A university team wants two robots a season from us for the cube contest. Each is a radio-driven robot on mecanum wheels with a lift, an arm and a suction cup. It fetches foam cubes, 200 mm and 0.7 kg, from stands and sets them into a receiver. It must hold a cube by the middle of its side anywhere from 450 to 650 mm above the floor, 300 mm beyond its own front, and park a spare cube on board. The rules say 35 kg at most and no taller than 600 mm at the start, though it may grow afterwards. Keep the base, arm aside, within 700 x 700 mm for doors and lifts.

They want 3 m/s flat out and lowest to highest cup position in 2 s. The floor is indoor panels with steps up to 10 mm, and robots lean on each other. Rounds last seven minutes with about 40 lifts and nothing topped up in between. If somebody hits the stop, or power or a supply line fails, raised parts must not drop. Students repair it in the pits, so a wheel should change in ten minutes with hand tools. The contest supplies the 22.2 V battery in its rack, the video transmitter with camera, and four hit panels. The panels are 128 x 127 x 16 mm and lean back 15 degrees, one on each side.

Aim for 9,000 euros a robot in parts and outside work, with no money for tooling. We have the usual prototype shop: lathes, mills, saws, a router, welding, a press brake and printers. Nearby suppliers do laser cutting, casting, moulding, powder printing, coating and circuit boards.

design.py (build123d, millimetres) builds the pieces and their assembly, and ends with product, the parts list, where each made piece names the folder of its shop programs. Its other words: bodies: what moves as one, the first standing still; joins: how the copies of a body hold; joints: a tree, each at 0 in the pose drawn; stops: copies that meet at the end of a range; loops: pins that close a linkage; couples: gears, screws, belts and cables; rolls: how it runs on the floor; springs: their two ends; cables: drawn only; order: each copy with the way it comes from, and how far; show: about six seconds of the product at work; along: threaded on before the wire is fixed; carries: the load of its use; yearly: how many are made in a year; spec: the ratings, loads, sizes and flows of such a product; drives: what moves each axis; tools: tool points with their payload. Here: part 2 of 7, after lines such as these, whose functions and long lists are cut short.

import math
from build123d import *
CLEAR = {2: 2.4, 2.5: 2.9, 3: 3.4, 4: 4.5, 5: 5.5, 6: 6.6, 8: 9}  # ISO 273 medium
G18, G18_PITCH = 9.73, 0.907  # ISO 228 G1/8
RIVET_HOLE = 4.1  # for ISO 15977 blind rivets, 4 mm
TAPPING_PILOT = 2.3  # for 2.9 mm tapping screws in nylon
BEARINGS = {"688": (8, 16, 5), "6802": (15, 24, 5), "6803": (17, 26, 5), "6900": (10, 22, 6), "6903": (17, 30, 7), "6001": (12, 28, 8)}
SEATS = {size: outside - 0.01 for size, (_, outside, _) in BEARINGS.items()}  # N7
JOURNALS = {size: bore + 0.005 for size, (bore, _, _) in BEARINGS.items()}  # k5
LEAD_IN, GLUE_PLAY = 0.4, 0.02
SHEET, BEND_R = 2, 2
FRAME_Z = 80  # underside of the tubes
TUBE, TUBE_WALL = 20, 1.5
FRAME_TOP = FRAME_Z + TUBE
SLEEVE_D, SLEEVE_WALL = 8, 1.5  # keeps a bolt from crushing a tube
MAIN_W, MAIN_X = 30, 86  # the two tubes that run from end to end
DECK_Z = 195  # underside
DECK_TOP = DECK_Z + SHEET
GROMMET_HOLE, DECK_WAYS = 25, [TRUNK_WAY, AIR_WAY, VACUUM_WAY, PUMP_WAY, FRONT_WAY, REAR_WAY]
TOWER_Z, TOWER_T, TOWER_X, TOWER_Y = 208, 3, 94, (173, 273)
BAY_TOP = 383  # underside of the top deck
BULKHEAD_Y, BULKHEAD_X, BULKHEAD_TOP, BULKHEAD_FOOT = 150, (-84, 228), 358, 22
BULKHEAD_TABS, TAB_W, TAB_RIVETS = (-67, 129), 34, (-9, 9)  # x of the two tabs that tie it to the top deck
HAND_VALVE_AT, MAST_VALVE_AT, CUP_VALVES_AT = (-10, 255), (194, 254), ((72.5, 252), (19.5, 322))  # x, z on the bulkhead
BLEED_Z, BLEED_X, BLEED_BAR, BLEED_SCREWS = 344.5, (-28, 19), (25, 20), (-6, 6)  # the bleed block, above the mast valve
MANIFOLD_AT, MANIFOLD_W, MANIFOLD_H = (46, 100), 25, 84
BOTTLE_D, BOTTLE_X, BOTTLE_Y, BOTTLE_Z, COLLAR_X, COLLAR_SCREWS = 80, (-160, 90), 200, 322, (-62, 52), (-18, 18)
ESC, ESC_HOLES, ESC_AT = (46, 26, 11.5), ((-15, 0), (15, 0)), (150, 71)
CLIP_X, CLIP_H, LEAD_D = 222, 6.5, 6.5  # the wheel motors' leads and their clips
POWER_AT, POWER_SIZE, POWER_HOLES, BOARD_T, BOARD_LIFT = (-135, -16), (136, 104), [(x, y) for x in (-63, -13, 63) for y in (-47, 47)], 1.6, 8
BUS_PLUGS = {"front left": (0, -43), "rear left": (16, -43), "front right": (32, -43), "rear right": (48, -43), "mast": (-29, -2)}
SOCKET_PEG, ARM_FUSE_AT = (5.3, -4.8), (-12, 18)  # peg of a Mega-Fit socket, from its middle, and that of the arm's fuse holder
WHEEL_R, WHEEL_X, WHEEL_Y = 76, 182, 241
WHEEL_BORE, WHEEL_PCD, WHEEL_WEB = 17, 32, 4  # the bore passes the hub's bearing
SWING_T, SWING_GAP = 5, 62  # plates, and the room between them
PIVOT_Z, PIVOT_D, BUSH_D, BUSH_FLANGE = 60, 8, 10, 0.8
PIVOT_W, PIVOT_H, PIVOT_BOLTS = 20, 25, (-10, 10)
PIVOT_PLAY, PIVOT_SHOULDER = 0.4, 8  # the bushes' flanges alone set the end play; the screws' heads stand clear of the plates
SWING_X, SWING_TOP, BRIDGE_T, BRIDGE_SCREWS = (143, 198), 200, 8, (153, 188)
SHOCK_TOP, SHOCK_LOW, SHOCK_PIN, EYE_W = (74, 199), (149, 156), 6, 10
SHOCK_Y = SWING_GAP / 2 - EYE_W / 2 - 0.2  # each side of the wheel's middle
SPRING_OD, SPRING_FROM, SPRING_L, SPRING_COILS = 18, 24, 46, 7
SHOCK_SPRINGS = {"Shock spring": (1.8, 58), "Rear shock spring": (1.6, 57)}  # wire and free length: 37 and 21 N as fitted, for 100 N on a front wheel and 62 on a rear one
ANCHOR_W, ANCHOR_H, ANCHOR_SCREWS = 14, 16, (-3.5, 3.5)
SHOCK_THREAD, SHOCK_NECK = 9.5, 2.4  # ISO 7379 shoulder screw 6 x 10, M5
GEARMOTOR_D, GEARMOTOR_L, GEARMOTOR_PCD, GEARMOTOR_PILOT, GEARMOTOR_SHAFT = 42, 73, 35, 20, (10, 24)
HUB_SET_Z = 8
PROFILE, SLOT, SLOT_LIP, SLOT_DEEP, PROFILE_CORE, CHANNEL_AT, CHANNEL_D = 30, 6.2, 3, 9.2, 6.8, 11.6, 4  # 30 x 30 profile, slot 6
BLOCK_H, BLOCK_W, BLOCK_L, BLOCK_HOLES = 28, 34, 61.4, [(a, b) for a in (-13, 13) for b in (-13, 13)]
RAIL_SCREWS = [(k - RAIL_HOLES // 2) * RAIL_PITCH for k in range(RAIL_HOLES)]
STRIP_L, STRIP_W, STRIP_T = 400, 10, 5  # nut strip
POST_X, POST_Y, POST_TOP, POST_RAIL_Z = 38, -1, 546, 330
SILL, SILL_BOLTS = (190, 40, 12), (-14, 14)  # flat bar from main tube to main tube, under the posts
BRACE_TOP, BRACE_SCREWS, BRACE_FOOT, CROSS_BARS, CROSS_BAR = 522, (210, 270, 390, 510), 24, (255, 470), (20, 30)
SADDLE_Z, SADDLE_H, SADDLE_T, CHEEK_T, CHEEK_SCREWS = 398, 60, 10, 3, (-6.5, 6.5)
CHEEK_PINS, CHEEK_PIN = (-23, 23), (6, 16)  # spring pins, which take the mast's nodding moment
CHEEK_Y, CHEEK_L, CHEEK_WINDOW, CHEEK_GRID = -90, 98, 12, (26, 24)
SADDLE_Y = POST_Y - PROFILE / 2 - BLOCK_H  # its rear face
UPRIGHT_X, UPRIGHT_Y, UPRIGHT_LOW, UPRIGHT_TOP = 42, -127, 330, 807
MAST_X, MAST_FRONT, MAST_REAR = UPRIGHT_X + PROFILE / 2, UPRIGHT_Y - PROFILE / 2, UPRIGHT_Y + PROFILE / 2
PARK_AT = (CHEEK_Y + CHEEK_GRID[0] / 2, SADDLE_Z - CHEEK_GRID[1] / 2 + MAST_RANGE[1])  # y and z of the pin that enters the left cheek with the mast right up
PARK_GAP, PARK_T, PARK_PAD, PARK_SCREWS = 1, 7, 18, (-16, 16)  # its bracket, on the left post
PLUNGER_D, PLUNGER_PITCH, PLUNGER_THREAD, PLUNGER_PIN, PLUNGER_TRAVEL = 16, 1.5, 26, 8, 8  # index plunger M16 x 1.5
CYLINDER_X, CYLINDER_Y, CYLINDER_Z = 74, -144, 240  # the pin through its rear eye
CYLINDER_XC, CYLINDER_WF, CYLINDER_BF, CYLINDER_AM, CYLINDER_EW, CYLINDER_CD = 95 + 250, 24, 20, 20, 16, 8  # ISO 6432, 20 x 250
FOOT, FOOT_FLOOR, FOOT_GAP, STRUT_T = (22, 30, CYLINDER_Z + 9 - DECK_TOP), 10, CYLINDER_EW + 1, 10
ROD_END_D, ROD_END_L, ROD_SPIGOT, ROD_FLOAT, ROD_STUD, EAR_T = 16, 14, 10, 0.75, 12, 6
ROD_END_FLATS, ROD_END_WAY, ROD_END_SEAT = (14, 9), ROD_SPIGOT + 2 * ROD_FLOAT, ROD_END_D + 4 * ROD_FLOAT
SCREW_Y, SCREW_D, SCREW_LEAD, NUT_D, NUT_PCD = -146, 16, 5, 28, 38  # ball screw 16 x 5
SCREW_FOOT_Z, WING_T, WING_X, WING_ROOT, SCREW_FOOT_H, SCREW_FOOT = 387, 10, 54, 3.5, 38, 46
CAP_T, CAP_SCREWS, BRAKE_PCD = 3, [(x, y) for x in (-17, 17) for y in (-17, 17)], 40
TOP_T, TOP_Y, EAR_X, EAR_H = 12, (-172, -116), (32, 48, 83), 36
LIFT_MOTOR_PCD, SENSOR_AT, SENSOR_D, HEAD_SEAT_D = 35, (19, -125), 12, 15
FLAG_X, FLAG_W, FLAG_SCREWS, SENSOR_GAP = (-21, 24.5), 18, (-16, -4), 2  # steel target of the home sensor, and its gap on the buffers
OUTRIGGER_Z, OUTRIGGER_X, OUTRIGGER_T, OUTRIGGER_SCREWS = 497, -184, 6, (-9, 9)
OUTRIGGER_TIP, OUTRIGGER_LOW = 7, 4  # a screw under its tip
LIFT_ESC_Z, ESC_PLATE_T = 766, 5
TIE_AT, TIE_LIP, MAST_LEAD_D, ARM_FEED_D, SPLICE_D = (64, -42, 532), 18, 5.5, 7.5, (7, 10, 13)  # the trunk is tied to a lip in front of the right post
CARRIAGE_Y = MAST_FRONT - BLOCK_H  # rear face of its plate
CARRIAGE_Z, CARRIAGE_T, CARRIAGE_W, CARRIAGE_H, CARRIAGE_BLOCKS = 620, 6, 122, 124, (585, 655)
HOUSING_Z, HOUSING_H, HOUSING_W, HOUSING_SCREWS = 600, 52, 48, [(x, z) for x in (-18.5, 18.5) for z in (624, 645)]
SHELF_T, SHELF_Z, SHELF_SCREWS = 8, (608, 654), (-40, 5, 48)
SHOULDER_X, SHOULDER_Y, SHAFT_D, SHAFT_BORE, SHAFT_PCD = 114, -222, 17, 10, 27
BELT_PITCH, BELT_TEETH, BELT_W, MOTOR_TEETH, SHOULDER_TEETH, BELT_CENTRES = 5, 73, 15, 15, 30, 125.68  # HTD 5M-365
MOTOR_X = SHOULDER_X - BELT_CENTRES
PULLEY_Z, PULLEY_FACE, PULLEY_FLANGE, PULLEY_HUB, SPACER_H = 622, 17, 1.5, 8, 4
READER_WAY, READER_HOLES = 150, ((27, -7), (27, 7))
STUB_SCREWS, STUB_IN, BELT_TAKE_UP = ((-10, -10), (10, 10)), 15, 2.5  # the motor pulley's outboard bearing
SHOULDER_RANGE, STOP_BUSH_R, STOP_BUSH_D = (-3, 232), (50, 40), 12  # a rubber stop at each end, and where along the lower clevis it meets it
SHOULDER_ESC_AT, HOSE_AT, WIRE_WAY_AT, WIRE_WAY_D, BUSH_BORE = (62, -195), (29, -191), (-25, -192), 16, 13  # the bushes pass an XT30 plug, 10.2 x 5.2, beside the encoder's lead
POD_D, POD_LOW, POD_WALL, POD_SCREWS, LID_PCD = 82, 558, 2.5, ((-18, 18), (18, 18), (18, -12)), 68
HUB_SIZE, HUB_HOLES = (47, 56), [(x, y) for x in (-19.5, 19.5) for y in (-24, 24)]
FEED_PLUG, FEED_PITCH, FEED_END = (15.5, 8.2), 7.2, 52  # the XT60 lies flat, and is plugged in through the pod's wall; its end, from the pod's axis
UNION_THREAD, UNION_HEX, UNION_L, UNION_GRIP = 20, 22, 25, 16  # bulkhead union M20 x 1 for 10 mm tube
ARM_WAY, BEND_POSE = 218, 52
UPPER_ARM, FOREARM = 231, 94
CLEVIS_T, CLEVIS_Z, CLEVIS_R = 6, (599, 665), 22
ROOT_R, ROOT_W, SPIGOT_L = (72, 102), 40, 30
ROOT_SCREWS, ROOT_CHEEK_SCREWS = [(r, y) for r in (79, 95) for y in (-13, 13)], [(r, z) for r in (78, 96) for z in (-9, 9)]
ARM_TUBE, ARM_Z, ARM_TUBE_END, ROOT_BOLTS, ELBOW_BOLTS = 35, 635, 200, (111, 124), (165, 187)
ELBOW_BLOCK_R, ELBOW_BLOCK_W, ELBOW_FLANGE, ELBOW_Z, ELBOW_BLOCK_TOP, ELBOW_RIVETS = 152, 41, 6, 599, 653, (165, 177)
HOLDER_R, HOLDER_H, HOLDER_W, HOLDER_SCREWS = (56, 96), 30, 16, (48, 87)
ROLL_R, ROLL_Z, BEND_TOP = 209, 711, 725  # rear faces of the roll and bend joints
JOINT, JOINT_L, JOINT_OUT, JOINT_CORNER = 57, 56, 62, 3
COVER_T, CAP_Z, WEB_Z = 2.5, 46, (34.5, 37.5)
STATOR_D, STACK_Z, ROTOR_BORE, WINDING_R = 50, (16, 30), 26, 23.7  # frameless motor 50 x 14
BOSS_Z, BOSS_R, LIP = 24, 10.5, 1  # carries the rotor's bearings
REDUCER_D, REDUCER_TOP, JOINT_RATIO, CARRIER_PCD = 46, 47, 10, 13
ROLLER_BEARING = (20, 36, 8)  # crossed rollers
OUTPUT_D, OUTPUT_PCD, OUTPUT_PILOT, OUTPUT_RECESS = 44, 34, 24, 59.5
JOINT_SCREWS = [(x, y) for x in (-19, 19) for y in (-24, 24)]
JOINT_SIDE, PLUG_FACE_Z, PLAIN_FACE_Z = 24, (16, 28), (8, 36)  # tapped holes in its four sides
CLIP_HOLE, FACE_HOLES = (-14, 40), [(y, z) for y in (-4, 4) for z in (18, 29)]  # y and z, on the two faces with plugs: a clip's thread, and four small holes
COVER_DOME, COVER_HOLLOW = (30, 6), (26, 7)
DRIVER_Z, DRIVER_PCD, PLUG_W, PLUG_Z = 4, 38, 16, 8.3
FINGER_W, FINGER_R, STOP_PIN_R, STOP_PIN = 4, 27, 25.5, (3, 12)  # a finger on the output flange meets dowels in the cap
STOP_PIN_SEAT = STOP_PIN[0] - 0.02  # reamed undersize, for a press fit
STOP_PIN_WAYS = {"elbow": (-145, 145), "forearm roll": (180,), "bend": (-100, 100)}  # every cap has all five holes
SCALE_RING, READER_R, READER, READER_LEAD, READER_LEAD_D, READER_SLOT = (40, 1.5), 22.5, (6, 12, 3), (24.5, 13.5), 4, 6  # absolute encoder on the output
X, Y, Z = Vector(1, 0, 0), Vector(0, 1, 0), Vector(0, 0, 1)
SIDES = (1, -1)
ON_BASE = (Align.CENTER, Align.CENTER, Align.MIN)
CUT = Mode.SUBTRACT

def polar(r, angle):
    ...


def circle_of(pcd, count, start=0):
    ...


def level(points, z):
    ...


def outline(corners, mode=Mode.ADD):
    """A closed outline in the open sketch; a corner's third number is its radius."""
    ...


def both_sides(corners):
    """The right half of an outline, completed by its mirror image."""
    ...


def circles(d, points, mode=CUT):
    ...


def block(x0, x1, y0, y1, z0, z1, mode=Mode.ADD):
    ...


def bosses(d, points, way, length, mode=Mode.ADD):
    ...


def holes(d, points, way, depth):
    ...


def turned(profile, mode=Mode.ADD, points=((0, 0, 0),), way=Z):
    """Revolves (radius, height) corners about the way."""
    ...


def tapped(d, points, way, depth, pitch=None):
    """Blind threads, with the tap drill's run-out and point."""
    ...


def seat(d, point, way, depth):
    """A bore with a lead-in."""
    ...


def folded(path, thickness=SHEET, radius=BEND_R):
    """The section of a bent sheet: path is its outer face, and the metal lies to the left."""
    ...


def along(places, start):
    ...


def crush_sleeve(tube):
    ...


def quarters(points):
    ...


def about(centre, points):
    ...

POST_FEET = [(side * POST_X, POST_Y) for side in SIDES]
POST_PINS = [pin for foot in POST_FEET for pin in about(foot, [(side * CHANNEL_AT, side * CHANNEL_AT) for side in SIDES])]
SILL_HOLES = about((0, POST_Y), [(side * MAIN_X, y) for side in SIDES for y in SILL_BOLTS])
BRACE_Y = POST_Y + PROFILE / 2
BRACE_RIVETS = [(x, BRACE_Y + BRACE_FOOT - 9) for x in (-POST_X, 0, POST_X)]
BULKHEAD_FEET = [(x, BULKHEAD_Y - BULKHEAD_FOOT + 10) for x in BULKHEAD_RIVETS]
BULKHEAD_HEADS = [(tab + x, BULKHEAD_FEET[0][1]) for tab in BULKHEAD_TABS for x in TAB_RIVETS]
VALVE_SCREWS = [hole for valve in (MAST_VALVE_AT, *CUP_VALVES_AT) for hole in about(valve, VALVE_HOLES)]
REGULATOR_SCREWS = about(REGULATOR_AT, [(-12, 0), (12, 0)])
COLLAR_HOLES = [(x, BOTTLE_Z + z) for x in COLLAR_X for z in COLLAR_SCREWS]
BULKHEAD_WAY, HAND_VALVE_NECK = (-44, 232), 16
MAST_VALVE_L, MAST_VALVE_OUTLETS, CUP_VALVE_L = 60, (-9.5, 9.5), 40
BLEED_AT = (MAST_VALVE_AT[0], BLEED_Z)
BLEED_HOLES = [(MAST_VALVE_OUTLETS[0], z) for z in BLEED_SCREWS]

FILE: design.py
def make_bulkhead():
    """A channel from the deck to the top deck. Drawn from the deck's top, with its front face on y = 0."""
    def face(points):
        return [(x, 0, z - DECK_TOP) for x, z in points]

    (x0, x1), toe, edge, top = BULKHEAD_X, SHEET - BULKHEAD_FOOT, BULKHEAD_TOP - DECK_TOP, BAY_TOP - DECK_TOP
    (_, a), (b, c) = [(tab - TAB_W / 2, tab + TAB_W / 2) for tab in BULKHEAD_TABS]
    with BuildPart() as bulkhead:
        with BuildSketch(Plane.YZ.offset(x0)):
            folded([(toe, 0), (SHEET, 0), (SHEET, top), (toe, top)])
        extrude(amount=x1 - x0)
        with BuildSketch(Plane.XZ):
            outline([(x0, 0), (x1, 0), (x1, edge, 8), (c, edge, 8), (c, top), (b, top), (b, edge, 8), (a, edge, 8), (a, top), (x0, top)])
        extrude(amount=BULKHEAD_FOOT, both=True, mode=Mode.INTERSECT)
        holes(RIVET_HOLE, level(about((0, -BULKHEAD_Y), BULKHEAD_FEET), 0) + level(about((0, -BULKHEAD_Y), BULKHEAD_HEADS), top - SHEET), Z, SHEET)
        holes(CLEAR[3], face(VALVE_SCREWS), Y, SHEET)
        holes(CLEAR[4], face(REGULATOR_SCREWS + COLLAR_HOLES + about(BLEED_AT, BLEED_HOLES)), Y, SHEET)
        holes(HAND_VALVE_NECK + 0.2, face([HAND_VALVE_AT]), Y, SHEET)
        holes(17, face(about(BLEED_AT, [(MAST_VALVE_OUTLETS[1], 0)])), Y, SHEET)  # the bleed block's inlet
        holes(GROMMET_HOLE, face([BULKHEAD_WAY]), Y, SHEET)
    return bulkhead.part


def make_bleed_block():
    """The supply passes through it, in at the rear and out at the end; a check valve from each cylinder line opens into its front. Its rear lies on y = 0."""
    (x0, x1), (deep, high), (near, far) = BLEED_X, BLEED_BAR, MAST_VALVE_OUTLETS
    with BuildPart() as bar:
        block(x0, x1, -deep, 0, -high / 2, high / 2)
        holes(G18, [(x0, -deep / 2, 0)], X, 8)
        holes(8.8, [(x0, -deep / 2, 0)], X, far - x0)
        for x, y, way in ((near, -deep, Y), (far, -deep, Y), (far, 0, -Y)):
            holes(G18, [(x, y, 0)], way, 8)
            holes(8.8, [(x, y, 0)], way, deep / 2)
        tapped(4, [(x, 0, z) for x, z in BLEED_HOLES], -Y, 7.5)
    return bar.part


MANIFOLD_PORTS = ((68, 0), (56, 180), (36, 270))  # height and way


def make_vacuum_manifold():
    r = MANIFOLD_W / 2
    with BuildPart() as manifold:
        with BuildSketch():
            Rectangle(MANIFOLD_W, MANIFOLD_W)
        extrude(amount=MANIFOLD_H)
        tapped(6, [(0, 0, 0)], Z, 12)
        turned([(0, 0), (G18 / 2, 0), (G18 / 2, 7), (4.4, 7), (4.4, 55), (0, 57.6)], CUT, [(0, 0, MANIFOLD_H)], -Z)
        for z, angle in MANIFOLD_PORTS:
            out = Vector(*polar(1, angle))
            holes(G18, [out * r + Z * z], -out, 7)
            holes(8.8, [out * r + Z * z], -out, r)
    return manifold.part


COLLAR_W, COLLAR_R, COLLAR_LUG = 16, BOTTLE_D / 2 + 4, 6


def make_bottle_collar():
    foot = BOTTLE_Y - BULKHEAD_Y - SHEET
    with BuildPart() as collar:
        with BuildSketch():
            Circle(COLLAR_R)
            outline([(-foot, -25, 2), (-20, -25), (-20, 25), (-foot, 25, 2)])
            outline([(20, -COLLAR_LUG), (COLLAR_R + 14, -COLLAR_LUG, 2), (COLLAR_R + 14, COLLAR_LUG, 2), (20, COLLAR_LUG)])
            Circle(BOTTLE_D / 2, mode=CUT)
            with Locations((COLLAR_R, 0)):
                Rectangle(40, 3, mode=CUT)
        extrude(amount=COLLAR_W / 2, both=True)
        holes(CLEAR[4], [(COLLAR_R + 7, -COLLAR_LUG, 0)], Y, 2 * COLLAR_LUG)
        holes(5, [(-foot, z, 0) for z in COLLAR_SCREWS], X, 9)  # heat-set inserts M4
    return collar.part


# ================================================================ Suspension
GEARMOTOR_HOLES = circle_of(GEARMOTOR_PCD, 4)
HUB_START = SWING_GAP / 2 - 5  # from the wheel's middle toward the motor


def swing_plate(boss):
    """Drawn about its pivot: x toward the wheel, y up."""
    def from_pivot(points):
        return [(x - MAIN_X, z - PIVOT_Z, *radius) for x, z, *radius in points]

    left, right = SWING_X
    with BuildPart() as plate:
        with BuildSketch():
            outline(from_pivot([(MAIN_X - 10, PIVOT_Z - 11, 9.5), (MAIN_X + 14, PIVOT_Z - 11, 20), (WHEEL_X - 30, WHEEL_R - boss, 20), (WHEEL_X + boss, WHEEL_R - boss, boss - 1), (WHEEL_X + boss, FRAME_TOP, 10), (right, FRAME_TOP + 14, 10),
                                (right, SWING_TOP, 3), (left, SWING_TOP, 3), (left, 140, 60), (126, FRAME_TOP), (108, PIVOT_Z + 11, 8), (MAIN_X - 10, PIVOT_Z + 11, 9.5)]))
            circles(BUSH_D, [(0, 0)])
            circles(CLEAR[3], from_pivot([SHOCK_LOW] + [(x, SWING_TOP - BRIDGE_T / 2) for x in BRIDGE_SCREWS]))
        extrude(amount=SWING_T / 2, both=True)
    return plate.part


AXLE = (WHEEL_X - MAIN_X, WHEEL_R - PIVOT_Z)


def make_outer_swing_plate():
    with BuildPart() as plate:
        add(swing_plate(15))
        holes(BEARINGS["688"][1] + GLUE_PLAY, [(*AXLE, -SWING_T / 2)], Z, SWING_T)  # for retaining compound
    return plate.part


def make_inner_swing_plate():
    with BuildPart() as plate:
        add(swing_plate(25))
        with BuildSketch():
            circles(GEARMOTOR_PILOT + 0.2, [AXLE], Mode.ADD)
            circles(CLEAR[4], about(AXLE, GEARMOTOR_HOLES), Mode.ADD)
            with Locations((AXLE[0] - 5, AXLE[1] + 66)):
                RectangleRounded(30, 70, 8)
        extrude(amount=SWING_T / 2, both=True, mode=CUT)
    return plate.part


def make_swing_bridge():
    middle = sum(BRIDGE_SCREWS) / 2
    with BuildPart() as bridge:
        with BuildSketch():
            Rectangle(50, SWING_GAP)
            RectangleRounded(22, SWING_GAP - 16, 5, mode=CUT)
        extrude(amount=BRIDGE_T / 2, both=True)
        for side in SIDES:
            tapped(3, [(x - middle, side * SWING_GAP / 2, 0) for x in BRIDGE_SCREWS], -side * Y, 9)
    return bridge.part


PIVOT_L = SWING_GAP - 2 * BUSH_FLANGE - PIVOT_PLAY
PIVOT_TOP = FRAME_Z - SHEET - PIVOT_Z


def make_pivot_block():
    with BuildPart() as pivot:
        block(-PIVOT_W / 2, PIVOT_W / 2, -PIVOT_L / 2, PIVOT_L / 2, PIVOT_TOP - PIVOT_H, PIVOT_TOP)
        for side in SIDES:
            tapped(6, [(0, side * PIVOT_L / 2, 0)], -side * Y, 13)
        tapped(4, [(0, y, PIVOT_TOP) for y in PIVOT_BOLTS], -Z, 10)
    return pivot.part


ANCHOR_L = 2 * SHOCK_Y - EYE_W - 0.2
ANCHOR_TOP = TOWER_Z - SHOCK_TOP[1]


def make_shock_anchor():
    with BuildPart() as anchor:
        block(-ANCHOR_W / 2, ANCHOR_W / 2, -ANCHOR_L / 2, ANCHOR_L / 2, ANCHOR_TOP - ANCHOR_H, ANCHOR_TOP)
        for side in SIDES:
            tapped(5, [(0, side * ANCHOR_L / 2, 0)], -side * Y, SHOCK_THREAD + 2)
        holes(3, [(0, y, ANCHOR_TOP) for y in ANCHOR_SCREWS], -Z, ANCHOR_H)
    return anchor.part


def make_shock_pin():
    r, shoulder = SHOCK_PIN / 2 - 0.02, SWING_GAP / 2 - SHOCK_Y + EYE_W / 2 + 0.2
    half = [(0, 0), (r - 0.3, 0), (r, 0.3), (r, shoulder), (4.7, shoulder), (5, shoulder + 0.3)]
    with BuildPart() as pin:
        turned(half + [(x, SWING_GAP - z) for x, z in reversed(half)])
        tapped(3, [(0, 0, 0)], Z, 8)
        tapped(3, [(0, 0, SWING_GAP)], -Z, 8)
    return pin.part


def shock_spring(name):
    wire, _ = SHOCK_SPRINGS[name]
    with BuildPart() as spring:
        with BuildSketch():
            Circle(SPRING_OD / 2)
            Circle(SPRING_OD / 2 - wire, mode=CUT)
        extrude(amount=SPRING_L)
    return spring.part


def make_shock_spring():
    return shock_spring("Shock spring")


def make_rear_shock_spring():
    return shock_spring("Rear shock spring")


def make_wheel_hub():
    """From its motor end along z."""
    web, neck = HUB_START - WHEEL_WEB / 2, HUB_START + SWING_GAP / 2
    bore, pilot, stub = GEARMOTOR_SHAFT[0] / 2 + 0.01, WHEEL_BORE / 2 - 0.02, JOURNALS["688"] / 2
    with BuildPart() as hub:
        turned([(bore + LEAD_IN, 0), (11.6, 0), (12, 0.4), (12, web - 8), (21, web - 8), (21, web), (pilot, web), (pilot, web + 6), (5.2, web + 9), (5.2, neck), (stub, neck),
                (stub, neck + SWING_T - LEAD_IN), (stub - LEAD_IN, neck + SWING_T), (0, neck + SWING_T), (0, 19), (bore, 16), (bore, LEAD_IN)])
        holes(4, level(circle_of(WHEEL_PCD, 4, 45), web), -Z, 8)
        for way in (X, Y):
            holes(5, [12 * way + HUB_SET_Z * Z], -way, 10)
    return hub.part


# ================================================================ Mast
def slotted_profile(length):
    half = PROFILE / 2
    slot = [(SLOT / 2, half + 1), (SLOT / 2, half - SLOT_LIP), (8.2, half - SLOT_LIP), (8.2, half - 5), (4.2, half - SLOT_DEEP)]
    with BuildPart() as profile:
        with BuildSketch():
            RectangleRounded(PROFILE, PROFILE, 2)
            with PolarLocations(0, 4):
                outline(both_sides(slot), CUT)
            circles(CHANNEL_D, quarters([(CHANNEL_AT, CHANNEL_AT)]))
            Circle(PROFILE_CORE / 2, mode=CUT)
        extrude(amount=length)
    return profile.part


def make_mast_post():
    with BuildPart() as post:
        add(slotted_profile(POST_TOP - FRAME_Z))
        holes(8, [(0, 0, 0)], Z, 22)
        holes(8, [(0, 0, POST_TOP - FRAME_Z)], -Z, 22)
    return post.part


def make_mast_upright():
    with BuildPart() as upright:
        add(slotted_profile(UPRIGHT_TOP - UPRIGHT_LOW))
        holes(8, [(0, 0, UPRIGHT_TOP - UPRIGHT_LOW)], -Z, 22)
        holes(CHEEK_PIN[0], [(PROFILE / 2, 0, SADDLE_Z + z - UPRIGHT_LOW) for z in CHEEK_PINS], -X, PROFILE / 2)  # through the floor of the outer slot
    return upright.part


def make_mast_sill():
    """Takes the posts' moment to the main tubes. Two pins in each post's corner channels set the rails in one plane."""
    with BuildPart() as sill:
        with Locations((0, POST_Y)):
            Box(*SILL, align=(Align.CENTER, Align.CENTER, Align.MAX))
        holes(CLEAR[8], level(POST_FEET, 0), -Z, SILL[2])
        holes(CHANNEL_D + 0.1, level(POST_PINS, 0), -Z, SILL[2])
        holes(4, level(SILL_HOLES, 0), -Z, SILL[2])
    return sill.part


def make_nut_strip():
    with BuildPart() as strip:
        with BuildSketch():
            Rectangle(STRIP_L, STRIP_W)
            circles(4, along(RAIL_SCREWS, 0))
        extrude(amount=-STRIP_T)
    return strip.part


CROSS_BAR_SCREWS = (-12, 12)


def make_mast_brace():
    """Drawn from the deck's top, with its front face on y = 0."""
    half, inner = POST_X + PROFILE / 2, POST_X - PROFILE / 2 + 4
    low, high = [z - DECK_TOP for z in CROSS_BARS]
    with BuildPart() as brace:
        with BuildSketch(Plane.YZ):
            folded([(0, BRACE_TOP - DECK_TOP), (0, 0), (BRACE_FOOT, 0)])
        extrude(amount=half, both=True)
        with BuildSketch(Plane.XZ):
            circles(CLEAR[4], [(side * POST_X, z - DECK_TOP) for side in SIDES for z in BRACE_SCREWS] + [(x, z) for x in CROSS_BAR_SCREWS for z in (low, high)], Mode.ADD)
            outline([(-inner, high + 18, 2), (inner, BRACE_TOP - DECK_TOP - 6, 2), (-inner, BRACE_TOP - DECK_TOP - 6, 2)])
            for top in (high - 20, high - 112):
                outline([(-inner, top, 3), (-inner, top - 80, 3), (inner - 6, top - 40, 3)])
        extrude(amount=-SHEET, mode=CUT)
        holes(RIVET_HOLE, [(x, y - BRACE_Y, 0) for x, y in BRACE_RIVETS], Z, SHEET)
    return brace.part


def make_cross_bar():
    with BuildPart() as bar:
        Box(2 * POST_X - PROFILE - 0.4, *CROSS_BAR, align=(Align.CENTER, Align.MAX, Align.CENTER))
        tapped(4, [(x, 0, 0) for x in CROSS_BAR_SCREWS], -Y, 10)
    return bar.part


def make_lead_bracket():
    """Lies on the right post, about its core; the trunk is tied to its lip."""
    (x, y, z), half = (TIE_AT[0] - POST_X, TIE_AT[1] - POST_Y, TIE_AT[2] - POST_TOP), TIE_LIP / 2
    with BuildPart() as bracket:
        with BuildSketch(Plane.YZ.offset(-12)):
            folded([(12, SHEET), (y, SHEET), (y, z - 8)])
        extrude(amount=x + half + 12)
        with BuildSketch(Plane.XY.offset(SHEET)):
            outline([(-12, 12, 3), (-12, -12, 3), (x - half, y + 10), (x - half, y), (x + half, y), (x + half, y + 18, 10), (12, 12, 3)])
            circles(CLEAR[8], [(0, 0)])
        extrude(amount=z - 8 - SHEET, mode=Mode.INTERSECT)
    return bracket.part


SADDLE_HOLES = [hole for side in SIDES for hole in about((side * POST_X, 0), BLOCK_HOLES)]
CHEEK_HOLES, CHEEK_PIN_HOLES = [[(y, z) for y in (UPRIGHT_Y, SADDLE_Y - SADDLE_T / 2) for z in row] for row in (CHEEK_SCREWS, CHEEK_PINS)]


def make_saddle():
    with BuildPart() as saddle:
        with BuildSketch():
            Rectangle(2 * MAST_X, SADDLE_H)
            RectangleRounded(30, SADDLE_H - 20, 6, mode=CUT)
            circles(CLEAR[4], SADDLE_HOLES)
        extrude(amount=SADDLE_T)
        for side in SIDES:
            tapped(4, [(side * MAST_X, z, SADDLE_T / 2) for z in CHEEK_SCREWS], -side * X, 9)
            holes(CHEEK_PIN[0], [(side * MAST_X, z, SADDLE_T / 2) for z in CHEEK_PINS], -side * X, CHEEK_PIN[1] - 1)
    return saddle.part


def make_mast_cheek():
    with BuildPart() as cheek:
        with BuildSketch():
            RectangleRounded(CHEEK_L, SADDLE_H, 3)
            circles(CLEAR[4], about((-CHEEK_Y, 0), CHEEK_HOLES))
            circles(CHEEK_PIN[0], about((-CHEEK_Y, 0), CHEEK_PIN_HOLES))
            with GridLocations(*CHEEK_GRID, 2, 2):
                Circle(CHEEK_WINDOW / 2, mode=CUT)
        extrude(amount=CHEEK_T / 2, both=True)
    return cheek.part


PARK_REACH = POST_Y - PARK_AT[0]


def make_park_bracket():
    """Its pad lies on z = 0, on the post's outer slot; its arm reaches along x, outside the cheek."""
    half, pad, eye = PARK_SCREWS[1] + 6, 7, PLUNGER_D / 2 + 5
    with BuildPart() as bracket:
        with BuildSketch():
            outline([(-pad, -half, 3), (pad, -half), (PARK_REACH + eye, -eye, 10), (PARK_REACH + eye, eye, 10), (pad, half), (-pad, half, 3)])
            outline([(pad + 4, 7 - half, 4), (PARK_REACH - 16, -8, 4), (PARK_REACH - 16, 8, 4), (pad + 4, half - 7, 4)], CUT)
            circles(CLEAR[4], [(0, y) for y in PARK_SCREWS])
            circles(PLUNGER_D, [(PARK_REACH, 0)])
        extrude(amount=PARK_PAD)
        block(pad, PARK_REACH + eye, -half, half, 0, PARK_PAD - PARK_T, CUT)
    return bracket.part


def make_cylinder_foot():
    """A fork for the cylinder's rear eye, with half a millimetre of play on each side."""
    (length, width, height), gap = FOOT, FOOT_GAP / 2
    with BuildPart() as foot:
        Box(length, width, height, align=ON_BASE)
        block(-length / 2, length / 2, -gap, gap, FOOT_FLOOR, height, CUT)
        holes(CYLINDER_CD, [(0, -width / 2, CYLINDER_Z - DECK_TOP)], Y, width)
        holes(CLEAR[5], [(0, 0, 0)], Z, FOOT_FLOOR)
    return foot.part


def make_cylinder_strut():
    """Ties a cylinder's foot to the main tube, in thrust and in pull; x = 0 under the foot, y = 0 under the deck."""
    out, low = MAIN_X - CYLINDER_X, FRAME_TOP - DECK_Z
    with BuildPart() as strut:
        with BuildSketch():
            outline([(-8, 0), (-8, -20, 10), (out - 8, low + 20, 10), (out - 8, low), (out + 8, low), (out + 8, low + 20, 10), (8, -20, 10), (8, 0)])
        extrude(amount=STRUT_T / 2, both=True)
        tapped(5, [(0, 0, 0)], -Y, 15)
        tapped(4, [(out, low, 0)], Y, 10)
    return strut.part


def make_rod_end():
    """Its collar carries the mast, and lies on z = 0. The spigot floats in the ear, so that the rails alone guide the mast."""
    r, spigot, c = ROD_END_D / 2, ROD_SPIGOT / 2, LEAD_IN
    neck = EAR_T + 0.2
    with BuildPart() as end:
        turned([(0, -ROD_END_L), (r - c, -ROD_END_L), (r, c - ROD_END_L), (r, 0), (spigot, 0), (spigot, neck), (3.1, neck), (3.1, neck + 2), (4, neck + 2), (4, neck + ROD_STUD - 0.9), (3.1, neck + ROD_STUD), (0, neck + ROD_STUD)])
        tapped(8, [(0, 0, -ROD_END_L)], Z, ROD_END_L)
        across, length = ROD_END_FLATS
        for x in (-across / 2 - r, across / 2):
            block(x, x + r, -r, r, -ROD_END_L, length - ROD_END_L, CUT)
    return end.part


BRAKE_HOLES = circle_of(BRAKE_PCD, 3)
LIFT_MOTOR_HOLES = circle_of(LIFT_MOTOR_PCD, 4, 45)
SCREW_SHOULDER = SCREW_FOOT_Z + SCREW_FOOT_H


def make_screw_foot():
    """About the screw's axis."""
    half, rear = SCREW_FOOT / 2, MAST_FRONT - SCREW_Y
    width = BEARINGS["6001"][2]
    with BuildPart() as foot:
        with BuildSketch():
            outline(both_sides([(WING_X, -half, 2), (WING_X, rear, 2), (half, rear, WING_ROOT), (half, half, 3)]))
        extrude(amount=WING_T)
        with BuildSketch():
            RectangleRounded(SCREW_FOOT, SCREW_FOOT, 3)
        extrude(amount=SCREW_FOOT_H)
        seat(SEATS["6001"], (0, 0, SCREW_FOOT_H), -Z, 2 * width)
        holes(26, [(0, 0, 0)], Z, SCREW_FOOT_H)
        tapped(3, level(CAP_SCREWS, SCREW_FOOT_H), -Z, 7)
        tapped(3, level(BRAKE_HOLES, 0), Z, 7)
        holes(CLEAR[4], [(side * UPRIGHT_X, -half, WING_T / 2) for side in SIDES], Y, half + rear)
    return foot.part


def make_bearing_cap():
    with BuildPart() as cap:
        with BuildSketch():
            RectangleRounded(SCREW_FOOT, SCREW_FOOT, 3)
            Circle(11.5, mode=CUT)
            circles(CLEAR[3], CAP_SCREWS)
        extrude(amount=CAP_T)
    return cap.part


def make_top_plate():
    """About the screw's axis."""
    with BuildPart() as plate:
        with BuildSketch(Plane.XZ.offset(SCREW_Y - TOP_Y[0])):
            outline(both_sides([(MAST_X, 0), (EAR_X[2], EAR_H - 6), (EAR_X[2], EAR_H), (EAR_X[1], EAR_H), (EAR_X[0], TOP_T, 7)]))
        extrude(amount=TOP_Y[0] - TOP_Y[1])
        seat(SEATS["6900"], (0, 0, 0), Z, BEARINGS["6900"][2] + 1)
        holes(16, [(0, 0, 0)], Z, TOP_T)
        holes(CLEAR[3], level(LIFT_MOTOR_HOLES, 0), Z, TOP_T)
        holes(SENSOR_D, [(SENSOR_AT[0], SENSOR_AT[1] - SCREW_Y, 0)], Z, TOP_T)
        for side in SIDES:
            holes(CLEAR[8], [(side * UPRIGHT_X, UPRIGHT_Y - SCREW_Y, 0)], Z, TOP_T)
            holes(HEAD_SEAT_D, [(side * UPRIGHT_X, UPRIGHT_Y - SCREW_Y, TOP_T)], Z, EAR_H)
            holes(ROD_END_WAY, [(side * CYLINDER_X, CYLINDER_Y - SCREW_Y, 0)], Z, EAR_H)
            holes(ROD_END_SEAT, [(side * CYLINDER_X, CYLINDER_Y - SCREW_Y, 0)], Z, EAR_H - EAR_T)
    return plate.part

def make_outrigger():
    """Keeps the hanging lines off the cylinder."""
    reach = OUTRIGGER_X + UPRIGHT_X
    with BuildPart() as arm:
        with BuildSketch():
            outline([(10, -16, 3), (10, 16, 3), (-14, 16, 3), (-24, 8, 6), (reach, 5, 1.5), (reach, -OUTRIGGER_LOW, 1.5), (reach + 2 * OUTRIGGER_TIP, -OUTRIGGER_LOW), (-24, -8, 6), (-14, -16, 3)])
            circles(CLEAR[4], [(0, z) for z in OUTRIGGER_SCREWS])
            with Locations((reach + 36, 0.7)):
                SlotOverall(22, 5, mode=CUT)
        extrude(amount=OUTRIGGER_T)
        holes(3, [(reach + OUTRIGGER_TIP, -OUTRIGGER_LOW, OUTRIGGER_T / 2)], Y, 12)
    return arm.part


ESC_TABS = (-32, 32)


def make_controller_plate():
    with BuildPart() as plate:
        with BuildSketch():
            RectangleRounded(ESC_TABS[1] * 2 + 14, ESC[1], 3)
            circles(CLEAR[4], along(ESC_TABS, 0))
            circles(3, ESC_HOLES)
        extrude(amount=ESC_PLATE_T)
    return plate.part


# ================================================================ Carriage and shoulder
CARRIAGE_BLOCK_HOLES = [hole for side in SIDES for z in CARRIAGE_BLOCKS for hole in about((side * UPRIGHT_X, z), BLOCK_HOLES)]
SHELF_HOLES = [(x, z + SHELF_T / 2) for x in SHELF_SCREWS for z in SHELF_Z]
NUT_HOLES = circle_of(NUT_PCD, 4, 45)
FLAG_HOLES = [(x, SENSOR_AT[1] - SCREW_Y - 2) for x in FLAG_SCREWS]


def make_carriage_plate():
    """Its rear face lies on z = 0."""
    with BuildPart() as plate:
        with BuildSketch():
            RectangleRounded(CARRIAGE_W, CARRIAGE_H, 5)
            circles(CLEAR[4], about((0, -CARRIAGE_Z), CARRIAGE_BLOCK_HOLES + HOUSING_SCREWS + SHELF_HOLES))
            with Locations((0, -35)):
                RectangleRounded(36, 34, 6, mode=CUT)
        extrude(amount=CARRIAGE_T)
        turned([(0, 0), (4.5, 0), (0, 4.5)], CUT, level(about((0, -CARRIAGE_Z), SHELF_HOLES), 0))  # for ISO 10642 M4
    return plate.part


def make_nut_housing():
    """About the screw's axis."""
    front = CARRIAGE_Y - SCREW_Y
    with BuildPart() as housing:
        with BuildSketch():
            outline(both_sides([(HOUSING_W / 2, front), (HOUSING_W / 2, -front, 6)]))
        extrude(amount=HOUSING_H)
        seat(NUT_D, (0, 0, 0), Z, HOUSING_H)
        tapped(5, level(NUT_HOLES, 0), Z, 12)
        tapped(4, [(x, front, z - HOUSING_Z) for x, z in HOUSING_SCREWS], Y, 10)
        tapped(3, level(FLAG_HOLES, HOUSING_H), -Z, 7.5)
    return housing.part


def make_home_flag():
    """About the screw's axis. The sensor switches on it 2.8 mm or more before the buffers."""
    with BuildPart() as flag:
        with BuildSketch():
            with Locations((sum(FLAG_X) / 2, SENSOR_AT[1] - SCREW_Y)):
                RectangleRounded(FLAG_X[1] - FLAG_X[0], FLAG_W, 2)
            circles(CLEAR[3], FLAG_HOLES)
        extrude(amount=SHEET)
    return flag.part


def from_shoulder(points):
    return [(x - SHOULDER_X, y - SHOULDER_Y, *radius) for x, y, *radius in points]


SHELF_REAR = CARRIAGE_Y - CARRIAGE_T
MOTOR_AT = (-BELT_CENTRES, 0)
READER_SCREWS = [tuple(Vector(*hole).rotate(Axis.Z, READER_WAY))[:2] for hole in READER_HOLES]
STOP_BUSHES = [tuple(Vector(r, -side * (CLEVIS_R + STOP_BUSH_D / 2)).rotate(Axis.Z, ARM_WAY + end))[:2] for r, side, end in zip(STOP_BUSH_R, SIDES, SHOULDER_RANGE)]


def shelf(*corner):
    """The outline that both shelves share, about the shoulder's axis."""
    with BuildPart() as plate:
        with BuildSketch():
            outline(from_shoulder([(-44, SHELF_REAR), (-44, SHOULDER_Y - 28, 24), (MOTOR_X + 22, SHOULDER_Y - 28, 20), (MOTOR_X + 42, SHOULDER_Y - 19, 20), (SHOULDER_X - 36, SHOULDER_Y - 19, 20),
                                   (SHOULDER_X - 20, SHOULDER_Y - 24, 20), (SHOULDER_X + 24, SHOULDER_Y - 24, 23.5), (SHOULDER_X + 24, SHOULDER_Y + 17, 23.5), corner]))
            circles(WIRE_WAY_D, from_shoulder([WIRE_WAY_AT]))
            Circle(13.5, mode=CUT)
        extrude(amount=SHELF_T)
        tapped(4, [(x - SHOULDER_X, SHELF_REAR - SHOULDER_Y, SHELF_T / 2) for x in SHELF_SCREWS], -Y, 12)
    return plate.part


def make_lower_shelf():
    with BuildPart() as plate:
        add(shelf(SHOULDER_X - 18, SHELF_REAR, 10))
        seat(SEATS["6903"], (0, 0, SHELF_T), -Z, BEARINGS["6903"][2])
        with BuildSketch():
            circles(UNION_THREAD, from_shoulder([HOSE_AT]), Mode.ADD)
            circles(8.5, about(MOTOR_AT, GEARMOTOR_HOLES), Mode.ADD)  # lets the key reach the motor's screws
            circles(14, [MOTOR_AT], Mode.ADD)  # clears the inner ring of the stub's bearing
            with Locations(*about(MOTOR_AT, STUB_SCREWS)):
                SlotCenterToCenter(BELT_TAKE_UP, CLEAR[3])
            circles(4, about(MOTOR_AT, POD_SCREWS), Mode.ADD)
            circles(5, STOP_BUSHES, Mode.ADD)
            circles(CLEAR[3], READER_SCREWS, Mode.ADD)
        extrude(amount=SHELF_T, mode=CUT)
    return plate.part


def make_upper_shelf():
    with BuildPart() as plate:
        add(shelf(CARRIAGE_W / 2, SHELF_REAR))
        seat(BEARINGS["6903"][1] + GLUE_PLAY, (0, 0, SHELF_T), -Z, SHELF_T)  # the upper bearing finds its own height, and is then held by retaining compound
        with BuildSketch():  # slots that tension the belt
            with Locations(*about(MOTOR_AT, GEARMOTOR_HOLES)):
                SlotCenterToCenter(BELT_TAKE_UP, CLEAR[4])
            with Locations(MOTOR_AT):
                SlotCenterToCenter(BELT_TAKE_UP, GEARMOTOR_PILOT + 0.4)
            circles(3, from_shoulder(about(SHOULDER_ESC_AT, ESC_HOLES)), Mode.ADD)
            circles(WIRE_WAY_D, from_shoulder([HOSE_AT]), Mode.ADD)
        extrude(amount=SHELF_T, mode=CUT)
    return plate.part


PULLEY_L = PULLEY_FACE + 2 * PULLEY_FLANGE + PULLEY_HUB
PULLEY_PIN_Z = PULLEY_Z + PULLEY_L - PULLEY_HUB / 2
SHAFT_TOP, SHAFT_HEAD, SHAFT_THREAD = CLEVIS_Z[1] + CLEVIS_T, 3, 7
SHAFT_HOLES = circle_of(SHAFT_PCD, 4, 45)


def make_shoulder_shaft():
    """The underside of its head lies on z = 0."""
    r = SHAFT_D / 2 - 0.01  # slides through the stack, which the nut then clamps
    bore, end = SHAFT_BORE / 2, CLEVIS_Z[0] - SHAFT_THREAD - SHAFT_TOP
    with BuildPart() as shaft:
        turned([(bore, end), (r - 1.5, end), (r, end + 2), (r, end + 7.5), (r - 0.8, end + 7.5), (r - 0.8, end + 9.5), (r, end + 9.5), (r, 0), (18, 0), (18, SHAFT_HEAD - LEAD_IN), (18 - LEAD_IN, SHAFT_HEAD), (bore, SHAFT_HEAD)])
        holes(CLEAR[3], level(SHAFT_HOLES, 0), Z, SHAFT_HEAD)
        holes(4.1, [(r, 0, PULLEY_PIN_Z - SHAFT_TOP)], -X, SHAFT_D)  # for the pulley's two drive screws
    return shaft.part


def make_shoulder_spacer():  # the lowest of the three is faced to the measured stack
    with BuildPart() as spacer:
        turned([(SHAFT_D / 2 + 0.1, 0), (10.5, 0), (10.5, SPACER_H), (SHAFT_D / 2 + 0.1, SPACER_H)])
    return spacer.part


def make_pulley_stub():
    """Carries the motor pulley beyond the end of the motor's shaft; its shoulder lies on z = 0."""
    r, (bore, _, width), c = GEARMOTOR_SHAFT[0] / 2 + 0.025, BEARINGS["688"], LEAD_IN
    journal, top = bore / 2 - 0.01, PULLEY_Z + STUB_IN - SHELF_Z[0] - SHELF_T - width
    with BuildPart() as stub:
        turned([(0, -width), (journal - c, -width), (journal, c - width), (journal, 0), (r, 0), (r, top - c), (r - c, top), (0, top)])
    return stub.part


def make_stub_bearing_plate():
    """Slides with the motor when the belt is tensioned."""
    _, outside, width = BEARINGS["688"]
    with BuildPart() as plate:
        with BuildSketch():
            Circle(outside / 2 + 3)
            SlotCenterToCenter(math.dist(*STUB_SCREWS), 9, 45)
            circles(outside + GLUE_PLAY, [(0, 0)])  # for retaining compound
            circles(3, STUB_SCREWS)
        extrude(amount=width)
    return plate.part


POD_H, LID_T, LID_STEP, HUB_LIFT = SHELF_Z[0] - POD_LOW, 3, 10, 7
POD_WIRE_WAY = (WIRE_WAY_AT[0] - MOTOR_X, WIRE_WAY_AT[1] - SHOULDER_Y)
POD_PORT_WAY, POD_LEAD_Z, POD_ARM_WAY, POD_ARM_Z = 338, 38, 284, 30
HUB = Pos(0, 0, LID_T + HUB_LIFT) * Rot(0, 0, POD_PORT_WAY + 90)  # the board's feed faces the port
HUB_SCREWS, LID_HOLES = [tuple((HUB * Pos(hole)).position)[:2] for hole in HUB_HOLES], circle_of(LID_PCD, 3, POD_PORT_WAY + 60)
POD_PORT = Plane((0, 0, LID_T + HUB_LIFT + BOARD_T + FEED_PLUG[1] / 2), x_dir=Z, z_dir=polar(1, POD_PORT_WAY))  # z runs out along the feed's plug, x up
LEDGE_W, LEDGE_T, FEED_TIE_R, FEED_CORE_D = 12, 3, FEED_END + 6, 3.5
LEDGE_TOP = -FEED_PLUG[1] / 2 - 0.3
LID_SPLIT = Plane.XY.rotated((0, 0, ARM_WAY))


def lid_rim(play):
    """The part of the pod's wall that belongs to its lid."""
    with BuildSketch(LID_SPLIT) as rim:
        Circle(POD_D / 2 + play)
        Circle(POD_D / 2 - POD_WALL - 0.3 + play / 4, mode=CUT)
        with Locations((6 - play, 0)):
            Rectangle(POD_D, 2 * POD_D, align=(Align.MIN, Align.CENTER), mode=Mode.INTERSECT)
    return rim.sketch


def make_pod():
    r = POD_D / 2
    with BuildPart() as pod:
        turned([(r - POD_WALL, 0), (r, 0, 1.5), (r, POD_H - 8, 8), (r - 8, POD_H), (0, POD_H), (0, POD_H - 3), (r - 9, POD_H - 3), (r - POD_WALL, POD_H - 9.5)])
        bosses(10, level(LID_HOLES, LID_T), Z, 14)
        extrude(lid_rim(0.3), amount=LID_STEP + 0.3, mode=CUT)
        holes(TAPPING_PILOT, level(LID_HOLES, LID_T), Z, 10)
        holes(CLEAR[4], level(POD_SCREWS, POD_H), -Z, 4)
        holes(6, level(GEARMOTOR_HOLES, POD_H), -Z, 4)  # the belt is tensioned through these, with the lid off
        holes(9, level(STUB_SCREWS, POD_H), -Z, 4)
        holes(BUSH_BORE, [(*POD_WIRE_WAY, POD_H)], -Z, 12)
        with BuildSketch(POD_PORT.offset(r - 6)):  # passes the feed's plug, and above it that of the bus
            outline([(LEDGE_TOP, -9.5), (11, -9.5, 4), (11, 9.5, 4), (LEDGE_TOP, 9.5)])
        extrude(amount=10, mode=CUT)
        holes(18, [(*polar(r - 6, POD_ARM_WAY), POD_ARM_Z)], polar(1, POD_ARM_WAY), 10)  # passes the arm lead's plug
        holes(8, [(6 - r, 0, POD_LEAD_Z)], -X, 8)
        with Locations(POD_PORT):  # a ledge under the plug, to whose end the feed is tied
            block(LEDGE_TOP - LEDGE_T, LEDGE_TOP, -LEDGE_W / 2, LEDGE_W / 2, r - 2, FEED_TIE_R + 4)
            block(LEDGE_TOP, -FEED_CORE_D / 2, -LEDGE_W / 2, LEDGE_W / 2, FEED_TIE_R - 4, FEED_TIE_R + 4)
    return pod.part


def make_pod_lid():
    with BuildPart() as lid:
        Cylinder(POD_D / 2 - POD_WALL - 0.3, LID_T, align=ON_BASE)
        extrude(lid_rim(0), amount=LID_T)
        with BuildSketch() as rim:
            add(lid_rim(0))
            circles(11, LID_HOLES)
        extrude(amount=LID_STEP)
        bosses(6.5, level(HUB_SCREWS, LID_T), Z, HUB_LIFT)
        holes(TAPPING_PILOT, level(HUB_SCREWS, LID_T + HUB_LIFT), -Z, HUB_LIFT + 1.5)
        holes(CLEAR[3], level(LID_HOLES, 0), Z, LID_T)
    return lid.part


def circuit_board(size, screws, pegs):
    with BuildPart() as board:
        with BuildSketch():
            Rectangle(*size)
            circles(3.2, screws)
            for d, points in pegs.items():
                circles(d, points)
        extrude(amount=BOARD_T)
    return board.part


def make_power_board():
    return circuit_board(POWER_SIZE, POWER_HOLES, {1.8: about(SOCKET_PEG, BUS_PLUGS.values()), 2.4: [ARM_FUSE_AT]})


def make_hub_board():
    return circuit_board(HUB_SIZE, HUB_HOLES, {})


# ================================================================ Upper arm
ROOT_H = CLEVIS_Z[1] - CLEVIS_Z[0] - CLEVIS_T
ELBOW_FACE = UPPER_ARM - JOINT / 2


def clevis_plate():
    with BuildPart() as plate:
        with BuildSketch():
            with BuildLine():
                Polyline((0, CLEVIS_R), (ROOT_R[1], CLEVIS_R), (ROOT_R[1], -CLEVIS_R), (0, -CLEVIS_R))
                ThreePointArc((0, -CLEVIS_R), (-CLEVIS_R, 0), (0, CLEVIS_R))
            make_face()
            circles(SHAFT_D + 0.02, [(0, 0)])
            circles(CLEAR[4], ROOT_SCREWS)
        extrude(amount=CLEVIS_T)
    return plate.part


def make_upper_clevis():
    with BuildPart() as plate:
        add(clevis_plate())
        holes(3, level(SHAFT_HOLES + along(HOLDER_SCREWS, 0), 0), Z, CLEVIS_T)
    return plate.part


def make_lower_clevis():
    with BuildPart() as plate:
        add(clevis_plate())
        with BuildSketch(), Locations((45, 0)):
            SlotOverall(44, 22)
        extrude(amount=CLEVIS_T, mode=CUT)
    return plate.part


def make_arm_root():
    """Its middle lies on the tube's axis, x = 0 at the shoulder."""
    spigot = ARM_TUBE - 2 * TUBE_WALL - 0.2
    with BuildPart() as root:
        block(*ROOT_R, -ROOT_W / 2, ROOT_W / 2, -ROOT_H / 2, ROOT_H / 2)
        with BuildSketch(Plane.YZ.offset(ROOT_R[1])):
            RectangleRounded(spigot, spigot, 3)
        extrude(amount=SPIGOT_L)
        holes(20, [(ROOT_R[0], 0, 0)], X, ROOT_R[1] - ROOT_R[0] + SPIGOT_L)
        holes(CLEAR[4], [(r, 0, -spigot / 2) for r in ROOT_BOLTS], Z, spigot)
        for side in SIDES:
            tapped(4, level(ROOT_SCREWS, side * ROOT_H / 2), -side * Z, 10)
            tapped(3, [(r, side * ROOT_W / 2, z) for r, z in ROOT_CHEEK_SCREWS], -side * Y, 7)
    return root.part


def make_root_cheek():
    middle = sum(ROOT_R) / 2
    with BuildPart() as cheek:
        with BuildSketch():
            RectangleRounded(ROOT_R[1] - ROOT_R[0], ROOT_H - 2, 3)
            with GridLocations(1, 41, 1, 2):
                SlotOverall(20, 8, mode=CUT)
            circles(CLEAR[3], about((-middle, 0), ROOT_CHEEK_SCREWS))
        extrude(amount=SHEET / 2, both=True)
    return cheek.part


def make_arm_tube():
    with BuildPart() as tube:
        with BuildSketch(Plane.YZ):
            Rectangle(ARM_TUBE, ARM_TUBE)
            Rectangle(ARM_TUBE - 2 * TUBE_WALL, ARM_TUBE - 2 * TUBE_WALL, mode=CUT)
        extrude(amount=ARM_TUBE_END - ROOT_R[1])
        holes(CLEAR[4], level(along(ROOT_BOLTS + ELBOW_BOLTS, ROOT_R[1]), -ARM_TUBE / 2), Z, ARM_TUBE)
        holes(SLEEVE_D + 0.1, level(along(ELBOW_BOLTS, ROOT_R[1]), -ARM_TUBE / 2), Z, TUBE_WALL)
        holes(RIVET_HOLE, [(r - ROOT_R[1], ARM_TUBE / 2, 0) for r in ELBOW_RIVETS], -Y, TUBE_WALL)
    return tube.part


def make_arm_sleeve():
    return crush_sleeve(ARM_TUBE)


def make_elbow_block():
    """Its flange bears on x = 0."""
    back, height, half = ELBOW_BLOCK_R - ELBOW_FACE, ELBOW_BLOCK_TOP - ELBOW_Z, ELBOW_BLOCK_W / 2
    with BuildPart() as clamp:
        with BuildSketch(Plane.YZ):
            outline(both_sides([(JOINT / 2, 0), (JOINT / 2, height), (ARM_TUBE / 2 + 0.1, height), (ARM_TUBE / 2 + 0.1, ARM_Z - ARM_TUBE / 2 - ELBOW_Z)]))
        extrude(amount=back)
        for y0, y1 in ((half, JOINT), (-JOINT, -half)):
            block(back, -ELBOW_FLANGE, y0, y1, 0, height, CUT)
        holes(CLEAR[3], [(0, side * JOINT_SIDE, z) for side in SIDES for z in PLAIN_FACE_Z], -X, ELBOW_FLANGE)
        holes(CLEAR[4], level(along(ELBOW_BOLTS, ELBOW_FACE), 0), Z, height)
        holes(RIVET_HOLE, [(r - ELBOW_FACE, half, ARM_Z - ELBOW_Z) for r in ELBOW_RIVETS], -Y, half)  # two rivets take up the tube's side play
    return clamp.part


HOLDER_WAYS = ((0, 9), (0, 21))  # across, up


def make_cable_holder():
    r0, r1 = HOLDER_R
    with BuildPart() as holder:
        with BuildSketch(Plane.XZ):
            outline([(HOLDER_SCREWS[0] - 6, 0), (r1, 0), (r1 - 8, HOLDER_H, 3), (r0, HOLDER_H, 3), (r0, 3), (HOLDER_SCREWS[0] - 6, 3)])
            with Locations((72, 16)):
                RectangleRounded(14, 18, 4, mode=CUT)
        extrude(amount=HOLDER_W / 2, both=True)
        holes(LEAD_D + 1, [(r0, y, z) for y, z in HOLDER_WAYS], X, r1 - r0)
        for side, (_, z) in zip(SIDES, HOLDER_WAYS):  # lead and hose are pressed in from the sides, with their plugs on
            with Locations(((r0 + r1) / 2, side * HOLDER_W / 2, z)):
                Box(r1 - r0, HOLDER_W, 5, mode=CUT)
        holes(CLEAR[3], level(along(HOLDER_SCREWS, 0), 0), Z, 3)
        holes(7, [(HOLDER_SCREWS[1], 0, 3)], Z, HOLDER_H)
    return holder.part


# ================================================================ Joint module
OUTPUT_HOLES = circle_of(OUTPUT_PCD, 4, 45)
CARRIER_HOLES = circle_of(CARRIER_PCD, 3, 60)
DRIVER_HOLES = circle_of(DRIVER_PCD, 3, 90)
CAP_SINK = 3.2
STOP_PIN_HOLES = [polar(STOP_PIN_R, way) for ways in STOP_PIN_WAYS.values() for way in ways]
STOP_LOSS = math.degrees(math.asin((FINGER_W + STOP_PIN[0]) / 2 / STOP_PIN_R))  # from a dowel to the finger's middle
READER_LEAD_WAY, READER_LEAD_R = math.degrees(math.atan2(*READER_LEAD[::-1])), math.hypot(*READER_LEAD)
SCALE_Z = JOINT_L + 0.5


def lead_slot(z):
    """Takes the output encoder's lead from its hole in the wall toward the axis."""
    with BuildSketch(Plane.XY.offset(z).rotated((0, 0, READER_LEAD_WAY))) as slot:
        SlotCenterPoint(((READER_R + READER_LEAD_R) / 2, 0), (READER_LEAD_R, 0), READER_LEAD_D)
    return slot.sketch


def reader_outline(play):
    with BuildSketch(Plane.XY.offset(JOINT_L).rotated((0, 0, READER_LEAD_WAY))) as face, Locations((READER_R, 0)):
        RectangleRounded(READER[0] + play, READER[1] + play, 2)
    return face.sketch


def joint_square(z):
    with BuildSketch(Plane.XY.offset(z)) as square:
        RectangleRounded(JOINT, JOINT, JOINT_CORNER)
    return square.sketch


def make_joint_housing():
    with BuildPart() as housing:
        extrude(joint_square(COVER_T), amount=CAP_Z - COVER_T)
        turned([(0, COVER_T), (STATOR_D / 2 + 0.02, COVER_T), (STATOR_D / 2 + 0.02, STACK_Z[1]), (WINDING_R, STACK_Z[1]), (WINDING_R, WEB_Z[0]), (BOSS_R, WEB_Z[0]), (BOSS_R, BOSS_Z - LIP), (0, BOSS_Z - LIP)], CUT)
        seat(REDUCER_D + 0.04, (0, 0, CAP_Z), -Z, CAP_Z - WEB_Z[1])  # for retaining compound
        seat(SEATS["688"], (0, 0, WEB_Z[1]), -Z, WEB_Z[1] - BOSS_Z)
        holes(14, [(0, 0, BOSS_Z)], -Z, LIP)
        block(-JOINT, JOINT, -PLUG_W / 2, PLUG_W / 2, COVER_T, PLUG_Z + 3.7, CUT)
        holes(READER_LEAD_D, level([READER_LEAD], COVER_T), Z, CAP_Z)
        extrude(lead_slot(COVER_T), amount=READER_SLOT, mode=CUT)
        tapped(3, level(JOINT_SCREWS, COVER_T), Z, 7)
        tapped(3, level(JOINT_SCREWS, CAP_Z), -Z, 6.5)
        for side in SIDES:
            tapped(3, [(side * JOINT / 2, s * JOINT_SIDE, z) for s in SIDES for z in PLUG_FACE_Z], -side * X, 7)
            tapped(3, [(s * JOINT_SIDE, side * JOINT / 2, z) for s in SIDES for z in PLAIN_FACE_Z], -side * Y, 7)
            tapped(3, [(side * JOINT / 2, *CLIP_HOLE)], -side * X, 6.5)
            holes(2.5, [(side * JOINT / 2, *hole) for hole in FACE_HOLES], -side * X, 5)  # the stator's glue goes in through these
    return housing.part


def make_joint_cap():
    _, outside, width = ROLLER_BEARING
    with BuildPart() as cap:
        extrude(joint_square(CAP_Z), amount=JOINT_L - CAP_Z)
        holes(REDUCER_D + 0.04, [(0, 0, CAP_Z)], Z, REDUCER_TOP - CAP_Z)
        seat(outside, (0, 0, REDUCER_TOP), Z, width)
        holes(31, [(0, 0, CAP_Z)], Z, JOINT_L)
        holes(CLEAR[3], level(JOINT_SCREWS, CAP_Z), Z, JOINT_L)
        holes(6, level(JOINT_SCREWS, JOINT_L), -Z, CAP_SINK)
        holes(STOP_PIN_SEAT, level(STOP_PIN_HOLES, CAP_Z), Z, JOINT_L)
        holes(READER_LEAD_D, level([READER_LEAD], CAP_Z), Z, JOINT_L)
        extrude(lead_slot(JOINT_L), amount=-READER[2], mode=CUT)
        extrude(reader_outline(0.2), amount=-READER[2], mode=CUT)
    return cap.part


def make_joint_cover():
    with BuildPart() as cover:
        extrude(joint_square(0), amount=COVER_T)
        bosses(COVER_DOME[0], [(0, 0, 0)], -Z, COVER_DOME[1])
        holes(COVER_HOLLOW[0], [(0, 0, COVER_T)], -Z, COVER_HOLLOW[1])
        bosses(6, level(DRIVER_HOLES, COVER_T), Z, DRIVER_Z - COVER_T)
        holes(2.5, level(DRIVER_HOLES, 0), Z, DRIVER_Z)
        holes(CLEAR[3], level(JOINT_SCREWS, 0), Z, COVER_T)
    return cover.part


MAGNET_Z, SUN_STUB = 7.6, 28


def make_rotor_hub():
    r, journal, c = ROTOR_BORE / 2 - 0.02, JOURNALS["688"] / 2, LEAD_IN
    with BuildPart() as hub:
        turned([(0, MAGNET_Z + 2.5), (3.025, MAGNET_Z + 2.5), (3.025, MAGNET_Z), (5, MAGNET_Z), (5, STACK_Z[0]), (r - c, STACK_Z[0]), (r, STACK_Z[0] + c), (r, BOSS_Z - 2 * LIP), (5.2, BOSS_Z - 2 * LIP), (5.2, BOSS_Z),
                (journal, BOSS_Z), (journal, WEB_Z[1] - c), (journal - c, WEB_Z[1]), (2, WEB_Z[1]), (2, SUN_STUB - 2), (0, SUN_STUB - 3.2)])
    return hub.part


def make_bearing_spacer():
    _, outside, width = BEARINGS["688"]
    length = WEB_Z[1] - BOSS_Z - 2 * width
    with BuildPart() as spacer:
        turned([(6.8, 0), (outside / 2 - 0.05, 0), (outside / 2 - 0.05, length), (6.8, length)])
    return spacer.part


def flange_blank(rim):
    spigot, pilot, c = ROLLER_BEARING[0] / 2, OUTPUT_PILOT / 2 - 0.02, LEAD_IN
    low, shoulder, scale, step = REDUCER_TOP + 0.1, REDUCER_TOP + ROLLER_BEARING[2], SCALE_RING[0] / 2 - 0.02, SCALE_Z + SCALE_RING[1]
    with BuildPart() as blank:
        turned([(0, low), (spigot - c, low), (spigot, low + c), (spigot, shoulder), (12.5, shoulder), (12.5, SCALE_Z), (scale, SCALE_Z), (scale, step), (rim, step), (rim, JOINT_OUT), (pilot, JOINT_OUT),
                (pilot, JOINT_OUT + 2 - c), (pilot - c, JOINT_OUT + 2), (10, JOINT_OUT + 2), (10, OUTPUT_RECESS), (0, OUTPUT_RECESS)])
    return blank.part


def make_output_flange():
    with BuildPart() as flange:
        add(flange_blank(FINGER_R))
        with BuildSketch() as rim:
            Circle(OUTPUT_D / 2)
            Rectangle(2 * FINGER_R, FINGER_W, align=(Align.MIN, Align.CENTER))
            fillet(rim.vertices().filter_by_position(Axis.X, 20, OUTPUT_D / 2).filter_by(lambda corner: abs(corner.Y) > 1), 2)
        extrude(amount=JOINT_OUT + 2, mode=Mode.INTERSECT)
        holes(4, level(OUTPUT_HOLES, JOINT_OUT), -Z, JOINT_OUT - JOINT_L)
        holes(3.2, level(CARRIER_HOLES, OUTPUT_RECESS), -Z, OUTPUT_RECESS - REDUCER_TOP)
    return flange.part


# ================================================================ Forearm, wrist and hand
ROLL_BASE_Z = ELBOW_Z + JOINT_OUT
BEND_R0 = ROLL_R + JOINT_OUT
BEND_AXIS = UPPER_ARM + FOREARM
